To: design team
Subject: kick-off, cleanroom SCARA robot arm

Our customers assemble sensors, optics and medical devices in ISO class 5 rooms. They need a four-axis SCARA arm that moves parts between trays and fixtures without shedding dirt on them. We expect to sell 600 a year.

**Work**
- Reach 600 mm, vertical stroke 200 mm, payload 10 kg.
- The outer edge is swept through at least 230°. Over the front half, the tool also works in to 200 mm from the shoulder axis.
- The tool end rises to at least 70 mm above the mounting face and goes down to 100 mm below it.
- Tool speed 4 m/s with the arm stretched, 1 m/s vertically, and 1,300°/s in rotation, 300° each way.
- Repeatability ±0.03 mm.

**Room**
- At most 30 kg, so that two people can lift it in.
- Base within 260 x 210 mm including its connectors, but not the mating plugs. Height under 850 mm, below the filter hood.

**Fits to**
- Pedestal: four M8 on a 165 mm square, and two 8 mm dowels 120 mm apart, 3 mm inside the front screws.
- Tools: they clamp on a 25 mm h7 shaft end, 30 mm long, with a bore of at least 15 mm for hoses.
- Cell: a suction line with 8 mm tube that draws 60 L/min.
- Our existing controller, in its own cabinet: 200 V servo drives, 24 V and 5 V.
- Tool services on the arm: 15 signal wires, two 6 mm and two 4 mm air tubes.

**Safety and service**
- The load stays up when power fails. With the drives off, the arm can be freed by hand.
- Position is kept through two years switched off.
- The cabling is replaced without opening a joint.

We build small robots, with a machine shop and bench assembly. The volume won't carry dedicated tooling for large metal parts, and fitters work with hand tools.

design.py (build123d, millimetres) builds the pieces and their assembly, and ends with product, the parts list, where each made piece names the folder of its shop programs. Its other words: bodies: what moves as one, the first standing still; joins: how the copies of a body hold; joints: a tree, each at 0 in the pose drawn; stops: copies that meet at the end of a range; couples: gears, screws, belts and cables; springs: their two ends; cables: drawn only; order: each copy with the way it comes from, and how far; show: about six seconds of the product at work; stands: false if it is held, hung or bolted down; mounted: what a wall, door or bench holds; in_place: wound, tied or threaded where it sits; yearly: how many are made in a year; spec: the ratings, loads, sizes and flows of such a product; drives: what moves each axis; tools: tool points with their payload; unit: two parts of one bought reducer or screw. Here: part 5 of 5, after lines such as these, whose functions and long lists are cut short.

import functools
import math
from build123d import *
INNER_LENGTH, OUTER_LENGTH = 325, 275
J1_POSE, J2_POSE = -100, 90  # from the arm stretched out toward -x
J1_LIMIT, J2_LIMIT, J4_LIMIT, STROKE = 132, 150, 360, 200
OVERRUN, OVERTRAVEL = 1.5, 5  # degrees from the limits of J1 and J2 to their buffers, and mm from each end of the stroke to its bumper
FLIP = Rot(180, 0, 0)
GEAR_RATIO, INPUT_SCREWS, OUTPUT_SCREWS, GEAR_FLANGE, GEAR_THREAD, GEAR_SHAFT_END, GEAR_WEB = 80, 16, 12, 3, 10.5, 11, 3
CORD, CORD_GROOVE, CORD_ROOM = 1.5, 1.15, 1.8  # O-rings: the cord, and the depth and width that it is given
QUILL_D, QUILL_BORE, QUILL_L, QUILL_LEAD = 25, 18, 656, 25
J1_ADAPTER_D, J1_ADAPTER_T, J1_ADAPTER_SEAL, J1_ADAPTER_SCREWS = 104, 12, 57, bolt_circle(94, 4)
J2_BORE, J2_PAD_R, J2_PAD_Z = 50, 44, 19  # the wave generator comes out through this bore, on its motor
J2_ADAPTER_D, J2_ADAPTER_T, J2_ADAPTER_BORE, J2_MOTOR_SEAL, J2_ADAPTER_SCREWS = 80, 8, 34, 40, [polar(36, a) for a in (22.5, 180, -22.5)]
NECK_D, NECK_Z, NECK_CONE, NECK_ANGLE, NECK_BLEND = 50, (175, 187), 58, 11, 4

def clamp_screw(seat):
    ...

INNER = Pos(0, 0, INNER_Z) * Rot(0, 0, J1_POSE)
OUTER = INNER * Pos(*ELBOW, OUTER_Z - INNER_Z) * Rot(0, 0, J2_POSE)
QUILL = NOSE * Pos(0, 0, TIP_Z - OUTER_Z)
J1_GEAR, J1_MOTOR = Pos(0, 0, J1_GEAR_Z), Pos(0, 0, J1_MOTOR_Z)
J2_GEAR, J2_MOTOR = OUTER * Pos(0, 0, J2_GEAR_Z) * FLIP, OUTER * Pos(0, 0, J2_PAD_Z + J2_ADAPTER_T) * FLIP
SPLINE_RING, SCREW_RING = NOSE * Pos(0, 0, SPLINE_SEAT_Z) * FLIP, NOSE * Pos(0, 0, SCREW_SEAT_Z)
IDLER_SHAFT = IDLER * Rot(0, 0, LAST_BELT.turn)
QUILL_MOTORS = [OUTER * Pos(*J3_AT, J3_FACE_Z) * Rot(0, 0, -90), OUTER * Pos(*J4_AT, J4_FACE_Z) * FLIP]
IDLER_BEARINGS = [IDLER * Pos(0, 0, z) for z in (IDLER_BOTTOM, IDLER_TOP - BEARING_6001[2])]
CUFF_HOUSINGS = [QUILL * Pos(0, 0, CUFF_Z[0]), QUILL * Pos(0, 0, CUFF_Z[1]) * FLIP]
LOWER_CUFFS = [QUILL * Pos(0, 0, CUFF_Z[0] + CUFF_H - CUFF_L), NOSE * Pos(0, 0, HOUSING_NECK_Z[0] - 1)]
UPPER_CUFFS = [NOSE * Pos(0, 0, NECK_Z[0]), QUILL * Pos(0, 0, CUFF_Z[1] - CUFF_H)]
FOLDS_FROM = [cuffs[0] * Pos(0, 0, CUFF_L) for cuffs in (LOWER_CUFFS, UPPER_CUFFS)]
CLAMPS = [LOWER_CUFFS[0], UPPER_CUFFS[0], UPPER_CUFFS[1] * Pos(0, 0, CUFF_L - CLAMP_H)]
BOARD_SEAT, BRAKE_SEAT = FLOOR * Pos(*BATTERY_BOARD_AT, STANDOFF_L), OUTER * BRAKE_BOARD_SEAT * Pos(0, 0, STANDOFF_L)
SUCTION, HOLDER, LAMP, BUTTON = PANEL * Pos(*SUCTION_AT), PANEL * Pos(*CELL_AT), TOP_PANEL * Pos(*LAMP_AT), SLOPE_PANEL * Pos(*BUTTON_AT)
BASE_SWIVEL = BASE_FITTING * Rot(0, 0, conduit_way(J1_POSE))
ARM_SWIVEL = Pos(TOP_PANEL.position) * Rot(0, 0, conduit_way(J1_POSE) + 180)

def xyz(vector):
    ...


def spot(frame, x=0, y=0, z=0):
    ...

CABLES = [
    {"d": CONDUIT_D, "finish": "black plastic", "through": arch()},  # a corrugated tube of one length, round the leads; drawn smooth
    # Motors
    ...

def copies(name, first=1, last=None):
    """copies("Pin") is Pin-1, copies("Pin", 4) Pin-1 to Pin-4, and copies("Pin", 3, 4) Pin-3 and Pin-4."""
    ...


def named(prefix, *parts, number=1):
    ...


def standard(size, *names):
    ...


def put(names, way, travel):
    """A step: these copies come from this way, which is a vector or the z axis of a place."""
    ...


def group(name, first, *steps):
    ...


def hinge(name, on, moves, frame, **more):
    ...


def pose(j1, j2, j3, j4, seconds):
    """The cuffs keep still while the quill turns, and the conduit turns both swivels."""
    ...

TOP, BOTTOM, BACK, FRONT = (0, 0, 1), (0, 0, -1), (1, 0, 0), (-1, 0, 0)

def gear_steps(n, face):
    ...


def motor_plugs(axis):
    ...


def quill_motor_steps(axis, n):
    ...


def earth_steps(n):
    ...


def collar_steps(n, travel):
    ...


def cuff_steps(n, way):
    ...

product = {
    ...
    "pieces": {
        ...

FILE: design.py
        **standard(f"ORING {J1_ADAPTER_SEAL}x{CORD}", "J1 adapter O-ring"), **standard(f"ORING {J2_BORE}x{CORD}", "J2 adapter O-ring"), **standard(f"ORING {J2_MOTOR_SEAL}x{CORD}", "J2 motor O-ring"),
        **standard("STANDOFF M3x8", "Board standoff"), **standard("STUD M4x10", "Hanger stud", "Earth stud"), **standard("ISO2338 3x10", "Flange pin", "Gear pin"),
        **standard("ISO4762 M3x8", "Finned plate screw", "Belt housing screw"), **standard("ISO4762 M3x12", "J2 adapter screw"), **standard("ISO4762 M3x14", "Housing boss screw"), **standard("ISO4762 M3x25", "J2 input screw", "J2 output screw"),
        **standard("ISO4762 M4x8", "Earth screw"), **standard("ISO4762 M4x10", "Harness bracket screw", "Harness leg screw"), **standard("ISO4762 M4x12", "Upper cover screw", "Collar screw"), **standard("ISO4762 M4x14", "Clamp screw"),
        **standard("ISO4762 M4x16", "Spline pulley screw", "Screw pulley screw"), **standard("ISO4762 M4x25", "J1 input screw", "J1 output screw"),
        **standard("ISO4762 M5x12", "Wave generator screw", "Quill motor screw"), **standard("ISO4762 M5x14", "J2 motor screw"), **standard("ISO4762 M5x16", "Nut flange screw", "Slot screw"),
        **standard("ISO4762 M5x20", "J1 adapter screw", "Bracket screw"), **standard("ISO4762 M5x60", "Pillar screw"),
        **standard("ISO4762 M6x16", "J1 flange screw"), **standard("ISO4762 M6x20", "J1 motor screw"),
        **standard("ISO4762 M10x16", "J2 buffer screw", "J2 stop screw"), **standard("ISO4762 M12x20", "J1 buffer screw"), **standard("ISO4762 M12x30", "J1 stop screw"), **standard("ISO10642 M8x20", "Wedge screw"),
        **standard("ISO7380 M3x6", "Board screw"), **standard("ISO7380 M4x6", "Tie bracket screw"), **standard("ISO7380 M4x8", "Arm cover screw", "User panel screw", "Shelf screw"),
        **standard("ISO7380 M4x10", "Bottom cover screw", "Connector panel screw", "Conduit plate screw", "End screw"),
        **standard("ISO4026 M4x6", "Pulley set screw"), **standard("TAPPING 2.9x9.5", "Slope screw"), **standard("ISO7089 M4", "Harness plug washer"), **standard("ISO7089 M5", "Slot washer"), **standard("ISO4032 M4", "Earth nut", "Harness leg nut"),
    },
    "bodies": {
        "base": ["Base-1"],
        "J1 rotor": [*named("J1", "motor rotor", "key", "wave generator"), "Wave generator screw-1"],
        "inner arm": ["Inner arm-1", "Arm cover-1", *copies("Arm cover screw", 4), *copies("Bolt cap", OUTPUT_SCREWS), "J1 stop screw-1", "J1 buffer-3", *named("J2", "buffer", "buffer screw"), "Gear pin-2", "Gear pin-4",
                      *[name for axis in ("J1", "J2") for name in named(axis, "crossed rollers", "lip seal", "outer ring", "flexspline", "output O-ring") + copies(f"{axis} output screw", OUTPUT_SCREWS)]],
        "outer arm": ["Outer frame-1", *named("J2", "circular spline", "inner ring", "input O-ring", "adapter O-ring", "motor adapter", "motor O-ring", "motor case", "motor stator", "motor encoder"), *copies("J2 motor bearing", 2),
                      *copies("J2 input screw", INPUT_SCREWS), *copies("J2 adapter screw", 3), *copies("J2 motor screw", 4), *copies("J2 stop screw", 2), "Gear pin-3", *copies("Motor plug", 2, 4), *copies("Encoder plug", 2, 4),
                      "Screw nut bracket-1", *copies("Bracket screw", 4), "Spline nut ring-1", "Screw nut ring-1", *copies("Spline nut ball row", 2), *copies("Screw nut ball row", 2), *copies("Nut flange screw", 12),
                      *[name for part in ("case", "stator", "brake", "encoder") for name in copies(f"Quill motor {part}", 2)], *copies("Quill motor bearing", 4), *copies("Quill motor screw", 8),
                      *copies("Motor plate", 2), *copies("Motor pillar", 3), *copies("Pillar screw", 3), *copies("Slot washer", 8), *copies("Slot screw", 5),
                      "Intermediate housing-1", "Wedge screw-1", *copies("Intermediate snap ring", 2), *copies("Intermediate bearing outer ring", 2), "J3 belt-1", "J4 first belt-1", "J4 second belt-1",
                      "Harness leg-1", *copies("Harness leg screw", 2), *copies("Harness leg nut", 2), "Harness socket-1", *copies("Shelf screw", 6), "Harness plug-1", *copies("Harness plug screw", 2), *copies("Harness plug washer", 2),
                      "Plug hanger-1", "Tie hanger-1", "Plug post-1", *copies("Hanger stud", 2), "Tie bracket-2", "Cable tie-2", "Earth stud-2", *named("Earth", "washer", "terminal", "nut", number=4),
                      "Harness bracket-1", *copies("Harness bracket screw", 4), *copies("Panel standoff", 4), "Brake board-1", *copies("Board standoff", 5, 8), *copies("Board screw", 5, 8), *named("Earth", "screw", "washer", "terminal", "nut", number=2),
                      "Inlet filter-1", "Finned plate gasket-1", "Finned plate-1", *copies("Finned plate screw", 4), "Housing gasket-1", "Belt housing-1", *copies("Belt housing screw", 2), *copies("Housing boss screw", 3), "Cover gasket-1", "Upper cover-1", *copies("Upper cover screw", 4),
                      "User panel gasket-1", "User panel-1", *copies("User panel screw", 4), *copies("Slope screw", 4), "Servo lamp-1", "Brake release button-1", "Warning label-1", *copies("Large air union", 3, 4), *copies("Small air union", 3, 4), *copies("Panel nut", 5, 10),
                      "User socket-2", *copies("Jack post", 3, 4), "Elbow fitting base-1", "Fitting nut-2",
                      "Lower bellows-1", "Lower bellows large cuff-1", "Housing clamp-1", "Clamp screw-4", "Upper bellows-1", "Upper bellows cuff-1", "Bellows clamp-2", "Clamp screw-2"],
        "J2 rotor": [*named("J2", "motor rotor", "key", "wave generator"), "Wave generator screw-2"],
        "screw nut": ["Screw nut-1", "Screw pulley-1", *copies("Screw pulley screw", 6)],
        "J3 rotor": ["Quill motor rotor-1", "J3 motor pulley-1", *copies("Pulley set screw", 2)],
        "spline nut": ["Spline nut-1", "Spline pulley-1", *copies("Spline pulley screw", 6)],
        "intermediate shaft": [*named("Intermediate", "shaft", "key", "pulley"), "Pinion flange-1", "Bearing spacer-1", *copies("Intermediate bearing inner ring", 2), *copies("End washer", 2), *copies("End screw", 2)],
        "J4 rotor": ["Quill motor rotor-2", "J4 motor pulley-1", *copies("Pulley set screw", 3, 4)],
        "quill": ["Quill-1", *copies("Bumper", 2), *copies("Quill collar", 4), *copies("Collar screw", 4), *copies("Cuff bearing inner ring", 2), *copies("Quill snap ring", 4), *copies("Track seal", 2)],
        "lower cuff": [*named("Cuff", "housing", "bearing outer ring", "snap ring"), "Lower bellows small cuff-1", "Bellows clamp-1", "Clamp screw-1"],
        "upper cuff": [*named("Cuff", "housing", "bearing outer ring", "snap ring", number=2), "Upper bellows cuff-2", "Bellows clamp-3", "Clamp screw-3"],
        "base swivel": ["Straight fitting sleeve-1"],
        "arm swivel": ["Elbow fitting knee-1"],
    },
    "joins": [
        *[[name, "Bottom cover-1", "press"] for name in copies("Board standoff", 4)],
        *[[name, "Harness leg-1", "press"] for name in copies("Board standoff", 5, 8)],
        *[[name, "User panel-1", "press"] for name in (*copies("Hanger stud", 2), "Earth stud-2")],
        ["Warning label-1", "User panel-1", "glue"],
        *[[pin, seat, "press"] for pin, seat in zip(["Flange pin-1", *copies("Gear pin", 4)], ["Base-1", *named("J1", "circular spline", "outer ring"), *named("J2", "circular spline", "outer ring")])],
        *[[name, "Inner arm-1", "press"] for name in copies("Bolt cap", OUTPUT_SCREWS)],
        # The motors' plugs are latched on their sockets
        *[[plug, socket, "press"] for plug, socket in zip(copies("Motor plug", 4), ["J1 motor case-1", "J2 motor case-1", *copies("Quill motor brake", 2)])],
        *[[plug, socket, "press"] for plug, socket in zip(copies("Encoder plug", 4), ["J1 motor encoder-1", "J2 motor encoder-1", *copies("Quill motor encoder", 2)])],
        *[[name, "Conduit plate-1", "press"] for name in ("Tie post-1", "Earth stud-1")],
        *[[f"Cable tie-{n}", f"Tie bracket-{n}", "tie"] for n in (1, 2)], *[[name, "Quill-1", "snap"] for name in copies("Quill snap ring", 4)],
        *[[buffer, screw, "press"] for buffer, screw in zip([*copies("J1 buffer", 3), "J2 buffer-1"], [*copies("J1 buffer screw", 2), "J1 stop screw-1", "J2 buffer screw-1"])],
        *[join for n in (1, 2) for join in (
            [f"Intermediate bearing outer ring-{n}", "Intermediate housing-1", "press"], [f"Intermediate bearing inner ring-{n}", "Intermediate shaft-1", "press"], [f"Intermediate snap ring-{n}", "Intermediate housing-1", "snap"],
            [f"Cuff bearing outer ring-{n}", f"Cuff housing-{n}", "press"], [f"Cuff snap ring-{n}", f"Cuff housing-{n}", "snap"], [f"Bumper-{n}", f"Quill collar-{n}", "glue"])],
        *[[name, "Quill-1", "clamp"] for name in copies("Quill collar", 4)],
        *[[cuff, other, "clamp"] for cuff, *others in (("Lower bellows small cuff-1", "Bellows clamp-1", "Cuff housing-1"), ("Lower bellows large cuff-1", "Housing clamp-1", "Belt housing-1"),
                                                       ("Upper bellows cuff-1", "Bellows clamp-2", "Upper cover-1"), ("Upper bellows cuff-2", "Bellows clamp-3", "Cuff housing-2")) for other in others],
    ],
    "joints": [
        # J1 and J2 meet their buffers 1.5 degrees beyond these ranges, and the stop screws are solid before anything else touches.
        # With the elbow folded toward the base, the controller also keeps the quill and its bellows clear of the base, and so stops J2 earlier there
        hinge("J1", "base", "inner arm", J1_GEAR, range=[-J1_LIMIT - J1_POSE, J1_LIMIT - J1_POSE]),
        hinge("J2", "inner arm", "outer arm", J2_GEAR, range=[-J2_LIMIT - J2_POSE, J2_LIMIT - J2_POSE]),
        hinge("J4", "outer arm", "spline nut", SPLINE_RING, range=[-J4_LIMIT, J4_LIMIT]),
        # J3 is given from bumper to bumper; the controller keeps to the 200 mm stroke in the middle.
        {"name": "J3", "type": "slide", "on": "spline nut", "moves": "quill", "at": xyz(SPLINE_RING.position), "axis": [0, 0, 1], "range": [-STROKE - OVERTRAVEL, OVERTRAVEL]},
        hinge("J1 rotor", "base", "J1 rotor", J1_MOTOR), hinge("J2 rotor", "outer arm", "J2 rotor", J2_MOTOR),
        hinge("screw nut", "outer arm", "screw nut", SCREW_RING), hinge("J3 rotor", "outer arm", "J3 rotor", QUILL_MOTORS[0]),
        hinge("intermediate shaft", "outer arm", "intermediate shaft", IDLER_BEARINGS[1]), hinge("J4 rotor", "outer arm", "J4 rotor", QUILL_MOTORS[1]),
        # The bellows keep the cuffs still against the outer arm, and the conduit turns each swivel by less than one turn
        hinge("lower cuff", "quill", "lower cuff", CUFF_HOUSINGS[0]), hinge("upper cuff", "quill", "upper cuff", CUFF_HOUSINGS[1]),
        hinge("base swivel", "base", "base swivel", BASE_SWIVEL), hinge("arm swivel", "outer arm", "arm swivel", ARM_SWIVEL),
    ],
    "stops": [{"joint": "J3", "at": OVERTRAVEL, "between": ["Bumper-1", "Spline pulley-1"]}, {"joint": "J3", "at": -STROKE - OVERTRAVEL, "between": ["Bumper-2", "Screw pulley-1"]}],
    "couples": [
        {"follows": "J1 rotor", "drive": "J1", "ratio": -GEAR_RATIO, "between": ["J1 wave generator-1", "J1 flexspline-1"], "unit": True},
        {"follows": "J2 rotor", "drive": "J2", "ratio": GEAR_RATIO, "between": ["J2 wave generator-1", "J2 flexspline-1"], "unit": True},
        # The screw nut also follows J4 turn for turn, or the quill would climb by its lead
        {"follows": "screw nut", "drive": "J3", "ratio": -360 / QUILL_LEAD, "between": ["Screw nut-1", "Quill-1"], "unit": True},
        {"follows": "J3 rotor", "drive": "screw nut", "between": ["J3 motor pulley-1", "Screw pulley-1"], "belt": "J3 belt-1"},
        {"follows": "intermediate shaft", "drive": "J4", "between": ["Intermediate shaft-1", "Spline pulley-1"], "belt": "J4 second belt-1"},
        {"follows": "J4 rotor", "drive": "intermediate shaft", "between": ["J4 motor pulley-1", "Intermediate pulley-1"], "belt": "J4 first belt-1"},
    ],
    # The bellows are no springs: they follow the stroke with next to no force
    "springs": [
        {"copy": "Lower bellows-1", "from": ["lower cuff", xyz(FOLDS_FROM[0].position)], "to": ["outer arm", xyz(LOWER_CUFFS[1].position)]},
        {"copy": "Upper bellows-1", "from": ["outer arm", xyz(FOLDS_FROM[1].position)], "to": ["upper cuff", xyz(UPPER_CUFFS[1].position)]},
    ],
    # J1 and J2 are limited by their gears. J3 and J4 give their motors' 0.64 N m through the belts, less a tenth; the drives limit their peaks.
    # At these speeds the motors run at 4000, 5000, 3960 and 3000 rpm.
    "drives": [
        {"joint": "J1", "by": ["J1 motor stator-1", "J1 motor rotor-1"], "rated": 63, "peak": 137, "speed": 300},
        {"joint": "J2", "by": ["J2 motor stator-1", "J2 motor rotor-1"], "rated": 34, "peak": 74, "speed": 375},
        {"joint": "J3", "by": ["Quill motor stator-1", "Quill motor rotor-1"], "rated": 212, "peak": 600, "speed": 1100, "brake": True, "with": "J4"},
        {"joint": "J4", "by": ["Quill motor stator-2", "Quill motor rotor-2"], "rated": 6.9, "peak": 14, "speed": 1500, "brake": True},
    ],
    "tools": [{"on": "Quill-1", "at": xyz(QUILL.position), "payload_kg": 10}],
    # The controller stands in its own cabinet with the mains switch and all fuses, takes 230 V, and feeds these rails through the base's two receptacles.
    # Motors, 200 V three-phase from one servo drive each, by four screened 4 x 0.75 mm2 cables from the power receptacle. Each drive limits its current to the peak above:
    #   J1 4.4 A and J2 2.8 A, which through gears of 72% give 137 and 74 N m; J3 4.2 A and J4 3.1 A, both 1.5 A for long.
    #   These 16 cores and three earth wires, to the rear panel, the conduit plate and the harness bracket, take its 19 pins of 10 A.
    #   The user panel's earth wire branches off in the harness plug. Each of the four earth points has a toothed washer on bare metal.
    # Encoders, 5 V 0.6 A from the drives, with one RS-485 pair each, from the encoder receptacle to the battery board, and from there
    #   by one screened six-core cable to each motor. The 3.6 V cell keeps their turn counts, at 0.1 mA, behind 100 ohms and a diode.
    #   It is changed from outside, under its cap, while 0.22 F on the board keep the counts for 25 minutes.
    #   The harness socket joins the backup cores of J2, J3 and J4 to a pair from 1.5 F on the brake board, which keep their counts for nearly four hours with the plug out.
    #   Once the cover is off, the user panel is set back on its standoffs: the cell then feeds them again, and the release button works.
    # Brakes and lamp, 24 V 0.7 A from the controller's supply, by one four-core cable from the encoder receptacle, which so has 14 of its 17 pins taken.
    #   The lamp (20 mA) and the release button branch off in the harness plug. The J3 and J4 brakes (0.3 A each) are fed by a pair each from the brake board,
    #   which joins the controller's brake relay and the button through diodes. Its 33 V suppressors let the brakes close in 20 ms, or 1 mm of fall.
    # Every lead to the outer arm's motors and board passes the harness plug and socket: 12 motor cores and earth in one chamber,
    #   and in the other 18 encoder cores, their 3 screens, and 3 cores for the brakes.
    # Screens: those of the motor cables are clamped all round in the power receptacle and in both shells of the harness plug, and end on the motors' frames.
    #   Those of the encoder cables run from the encoder receptacle's clamp through the battery board, whose screws earth them, to the encoders' cases.
    # Stop button, on the controller and its pendant: the drives brake all axes to rest, and two channels then take the torque off and open the brake relay.
    #   On a loss of power the brakes close, and relays short the J1 and J2 windings.
    # The user has 15 wires and four air tubes.
    # 60 L/min are drawn off at the suction union. Every cover has a gasket, so this air comes in through the finned plate and its filter under the outer arm,
    #   and passes the belts, the conduit and the base. The two bellows only pump to each other, through the vents in the frame's floor.
    "cables": CABLES,
    # Every screw on a gear, a motor, a pulley, a stop or the quill goes in with thread locker.
    "order": [
        {"put": ["Base-1"]}, put("Flange pin-1", TOP, 20),
        *gear_steps(1, J1_GEAR),
        group("J1 drive", "J1 flange-1", put("@J1 gear", TOP, 50), put(copies("J1 input screw", INPUT_SCREWS), BOTTOM, 40), put("J1 adapter O-ring-1", BOTTOM, 20), put("J1 motor adapter-1", BOTTOM, 30), put(copies("J1 adapter screw", 4), BOTTOM, 40),
              put("J1 adapter O-ring-2", BOTTOM, 20), put("@J1 motor", BOTTOM, 50), put(copies("J1 motor screw", 4), BOTTOM, 130), put("Wave generator screw-1", TOP, 40)),
        put("@J1 drive", TOP, 140), put(copies("J1 flange screw", 8), TOP, 60), put(copies("J1 buffer screw", 2), TOP, 60), put(copies("J1 buffer", 2), TOP, 60),
        group("floor", "Bottom cover-1", put(copies("Board standoff", 4), BOTTOM, 20), put("Battery board-1", TOP, 20), put(copies("Board screw", 4), TOP, 30)),
        put("Bottom gasket-1", BOTTOM, 20), put("@floor", BOTTOM, 40), put(copies("Bottom cover screw", 6), BOTTOM, 20),
        put("Inner arm-1", TOP, 60), put(copies("J1 output screw", OUTPUT_SCREWS), TOP, 50), put(copies("Bolt cap", OUTPUT_SCREWS), TOP, 20), put("J2 buffer screw-1", TOP, 30), put("J2 buffer-1", TOP, 20),
        # The J2 wave generator is screwed to its motor first, and goes in and comes out with motor and adapter
        *gear_steps(2, J2_GEAR),
        group("J2 drive", "J2 motor adapter-1", put("J2 motor O-ring-1", TOP, 20), put("@J2 motor", TOP, 50), put(copies("J2 motor screw", 4), TOP, 120)),
        quill_motor_steps("J3", 1), quill_motor_steps("J4", 2),
        group("intermediate shaft", "Intermediate housing-1", put("Intermediate snap ring-1", BOTTOM, 20), put("Intermediate snap ring-2", TOP, 20),
              put(named("Intermediate bearing", "inner ring", "outer ring"), BOTTOM, 20), put("Pinion flange-1", BOTTOM, 20), put("Intermediate shaft-1", BOTTOM, 60),
              put("Bearing spacer-1", TOP, 40), put(named("Intermediate bearing", "inner ring", "outer ring", number=2), TOP, 30), put("End washer-1", BOTTOM, 20), put("End screw-1", BOTTOM, 20), put("Intermediate key-1", IDLER_SHAFT * Rot(0, 90, 0), 40)),
        # The screw nut never leaves its shaft. The spline nut's balls are caged, and the shaft slides into it from above.
        group("quill", ["Quill-1", "Screw nut ring-1", "Screw nut-1", *copies("Screw nut ball row", 2)], put("Screw nut bracket-1", BOTTOM, 300), put(copies("Nut flange screw", 7, 12), TOP, 400),
              put("Screw pulley-1", TOP, 380), put(copies("Screw pulley screw", 6), TOP, 380)),
        group("harness leg", "Harness leg-1", put(copies("Board standoff", 5, 8), BRAKE_SEAT * FLIP, 30), put("Brake board-1", BRAKE_SEAT, 20), put(copies("Board screw", 5, 8), BRAKE_SEAT, 20)),
        group("harness bracket", "Harness bracket-1", put("Earth screw-2", BOTTOM, 80), *earth_steps(2), put("Harness socket-1", TOP, 30),
              put(copies("Panel standoff", 4), TOP, 30), put(copies("Shelf screw", 6), BOTTOM, 80), put("@harness leg", BRAKE_SEAT * FLIP, 30), put(copies("Harness leg screw", 2), BRAKE_SEAT * FLIP, 30),
              {"put": copies("Harness leg nut", 2), "path": [xyz(spot(BRAKE_SEAT, z=12) - BRAKE_SEAT.position), [0, 0, -80]]}),
        group("outer arm", "Outer frame-1",
              put("@J2 gear", BOTTOM, 40), put(copies("J2 input screw", INPUT_SCREWS), TOP, 100), put("J2 adapter O-ring-1", TOP, 80), put("@J2 drive", TOP, 90), put(copies("J2 adapter screw", 3), TOP, 120),
              put(["Wave generator screw-2", *copies("J2 stop screw", 2)], BOTTOM, 40),
              {"put": motor_plugs(2), "path": [xyz(spot(OUTER, x=6) - OUTER.position), [0, 0, 60]]},
              put(["Spline nut ring-1", "Spline nut-1", *copies("Spline nut ball row", 2)], BOTTOM, 100), put(copies("Nut flange screw", 6), BOTTOM, 50), put("Spline pulley-1", BOTTOM, 30), put(copies("Spline pulley screw", 6), BOTTOM, 40),
              # The belts are endless. Each is laid slack round its wheels and tensioned before the screws in its slots are tightened:
              # the last one first, by the wedge screw, and the other two by a spring balance at the motor plate
              put("@intermediate shaft", TOP, 170), {"put": ["J4 second belt-1"], "in_place": "wound"}, put(["Wedge screw-1", *copies("Slot washer", 7, 8)], TOP, 130), put(copies("Slot screw", 4, 5), TOP, 140),

              put("Intermediate pulley-1", TOP, 120), put("End washer-2", TOP, 100), put("End screw-2", TOP, 110),
              put("@quill", TOP, 320), put(copies("Bracket screw", 4), TOP, 420),
              put(copies("Motor pillar", 3), TOP, 80), put("@J3 motor", TOP, 140), {"put": ["J3 belt-1"], "in_place": "wound"}, put(copies("Slot washer", 3), TOP, 40), put(copies("Pillar screw", 3), TOP, 90),
              {"put": ["J4 first belt-1"], "in_place": "wound"}, put("@J4 motor", TOP, 130), put(copies("Slot washer", 4, 6), TOP, 120), put(copies("Slot screw", 3), TOP, 130),
              put("Bumper-1", BOTTOM, 170), *collar_steps(1, 170), put("Quill snap ring-3", BOTTOM, 170), put("Bumper-2", TOP, 150), *collar_steps(2, 150), put("Quill snap ring-4", TOP, 150),
              put("@harness bracket", TOP, 420), put(copies("Harness bracket screw", 4), TOP, 420),
              put("Inlet filter-1", BOTTOM, 30), put(["Finned plate gasket-1", "Housing gasket-1"], BOTTOM, 180), put(["Finned plate-1", "Belt housing-1"], BOTTOM, 180), put(copies("Finned plate screw", 4) + copies("Belt housing screw", 2) + copies("Housing boss screw", 3), BOTTOM, 190),
              put("Cover gasket-1", TOP, 420), put("Upper cover-1", TOP, 420), put(copies("Upper cover screw", 4), TOP, 420),
              put("Quill snap ring-1", BOTTOM, 70), put("Housing clamp-1", BOTTOM, 140), put(["Lower bellows-1", *named("Lower bellows", "small cuff", "large cuff")], BOTTOM, 140),
              *cuff_steps(1, BOTTOM), put(["Bellows clamp-1", "Track seal-1"], BOTTOM, 70), *collar_steps(3, 60),
              put("Quill snap ring-2", TOP, 40), put("Bellows clamp-2", TOP, 320), put(["Upper bellows-1", *copies("Upper bellows cuff", 2)], TOP, 320),
              *cuff_steps(2, TOP), put(["Bellows clamp-3", "Track seal-2"], TOP, 40), *collar_steps(4, 30),
              put(copies("Clamp screw", 4), CLAMPS[0] * clamp_screw(NECK_D), 100)),
        put("@outer arm", TOP, 180), put(copies("J2 output screw", OUTPUT_SCREWS), BOTTOM, 70), {"put": ["Arm cover-1"], "path": [[0, 0, -1], xyz(spot(INNER, x=-INNER_LENGTH) - INNER.position)]},
        put([*copies("Arm cover screw", 4), "J1 stop screw-1"], BOTTOM, 40), put("J1 buffer-3", BOTTOM, 30),
        # The harness is one spare part, built and tested on the bench: its leads are drawn through the conduit, both fittings and both plates, and then terminated and tied.
        group("conduit plate", "Conduit plate-1", put(["Tie post-1", "Earth stud-1"], TOP, 20), put(named("Straight fitting", "base", "sleeve"), TOP, 20), put("Fitting nut-1", BOTTOM, 20), *earth_steps(3),
              put("Tie bracket-1", BOTTOM, 20), put("Tie bracket screw-1", BOTTOM, 20), {"put": ["Cable tie-1"], "in_place": "tied"}),
        group("user panel", "User panel-1", put(copies("Hanger stud", 2), TOP, 20), put("Earth stud-2", BUTTON, 20), put(named("Elbow fitting", "base", "knee"), TOP, 30),
              put([*copies("Large air union", 3, 4), *copies("Small air union", 3, 4), "Servo lamp-1"], TOP, 100), put("Brake release button-1", BUTTON, 60), put("Warning label-1", BUTTON, 60),
              put([*copies("Panel nut", 5, 9), "Fitting nut-2"], BOTTOM, 50), put(["Panel nut-10", "User socket-2"], BUTTON * FLIP, 40), put(copies("Jack post", 3, 4), BUTTON, 60), *earth_steps(4),
              put(["Plug hanger-1", "Tie hanger-1"], BOTTOM, 50), put("Tie bracket-2", BOTTOM, 30), put("Plug post-1", BOTTOM, 30), {"put": ["Cable tie-2"], "in_place": "tied"},
              put(copies("Harness plug washer", 2), BOTTOM, 20), put("Harness plug-1", BOTTOM, 20), put(copies("Harness plug screw", 2), BOTTOM, 40)),
        # It goes on whole. Both receptacles, the D-sub and the plugs for the J1 motor and the board stay on their tails, and drop through the conduit's window.
        put(["Conduit gasket-1", "User panel gasket-1"], TOP, 320), put(["@conduit plate", "@user panel"], TOP, 320), put(copies("Conduit plate screw", 4) + copies("User panel screw", 3), TOP, 90), put(copies("Slope screw", 4), BUTTON, 30),
        {"put": ["User panel screw-4"], "path": [[0, 0, 10], xyz(spot(OUTER, x=60) - OUTER.position)]},  # the knee is swivelled aside for its driver
        # The motor and the board are plugged in through the open back. The tails reach out of it, and are fitted to the rear panel from behind before this closes the base.
        put(motor_plugs(1), BACK, 130), put("Panel gasket-1", BACK, 20),
        group("rear panel", "Connector panel-1", put([*copies("Large air union", 2), *copies("Small air union", 2), "Suction union-1", "Cell holder-1", "Earth screw-1"], BACK, 70),
              put([*copies("Panel nut", 4), "Suction nut-1", "Cell holder nut-1"], FRONT, 70), *earth_steps(1),
              put(["Power receptacle-1", "Encoder receptacle-1", "User socket-1"], FRONT, 70), put(copies("Receptacle nut", 2) + copies("Jack post", 2), BACK, 30)),
        put("@rear panel", BACK, 70), put(copies("Connector panel screw", 6), BACK, 40), put("Encoder cell-1", BACK, 80), put("Cell holder cap-1", BACK, 30),
    ],
    "show": [pose(45, -35, 0, 90, 1.2), pose(45, -35, -75, 90, 0.6), pose(45, -35, 0, 90, 0.6), pose(-25, -110, 0, -270, 1.6), pose(-25, -110, -75, -270, 0.6), pose(-25, -110, 0, -270, 0.6), pose(0, 0, 0, 0, 1.2)],
    "stands": False,
    "mounted": ["Base-1"],
    "spec": {"grams": 24000},
}
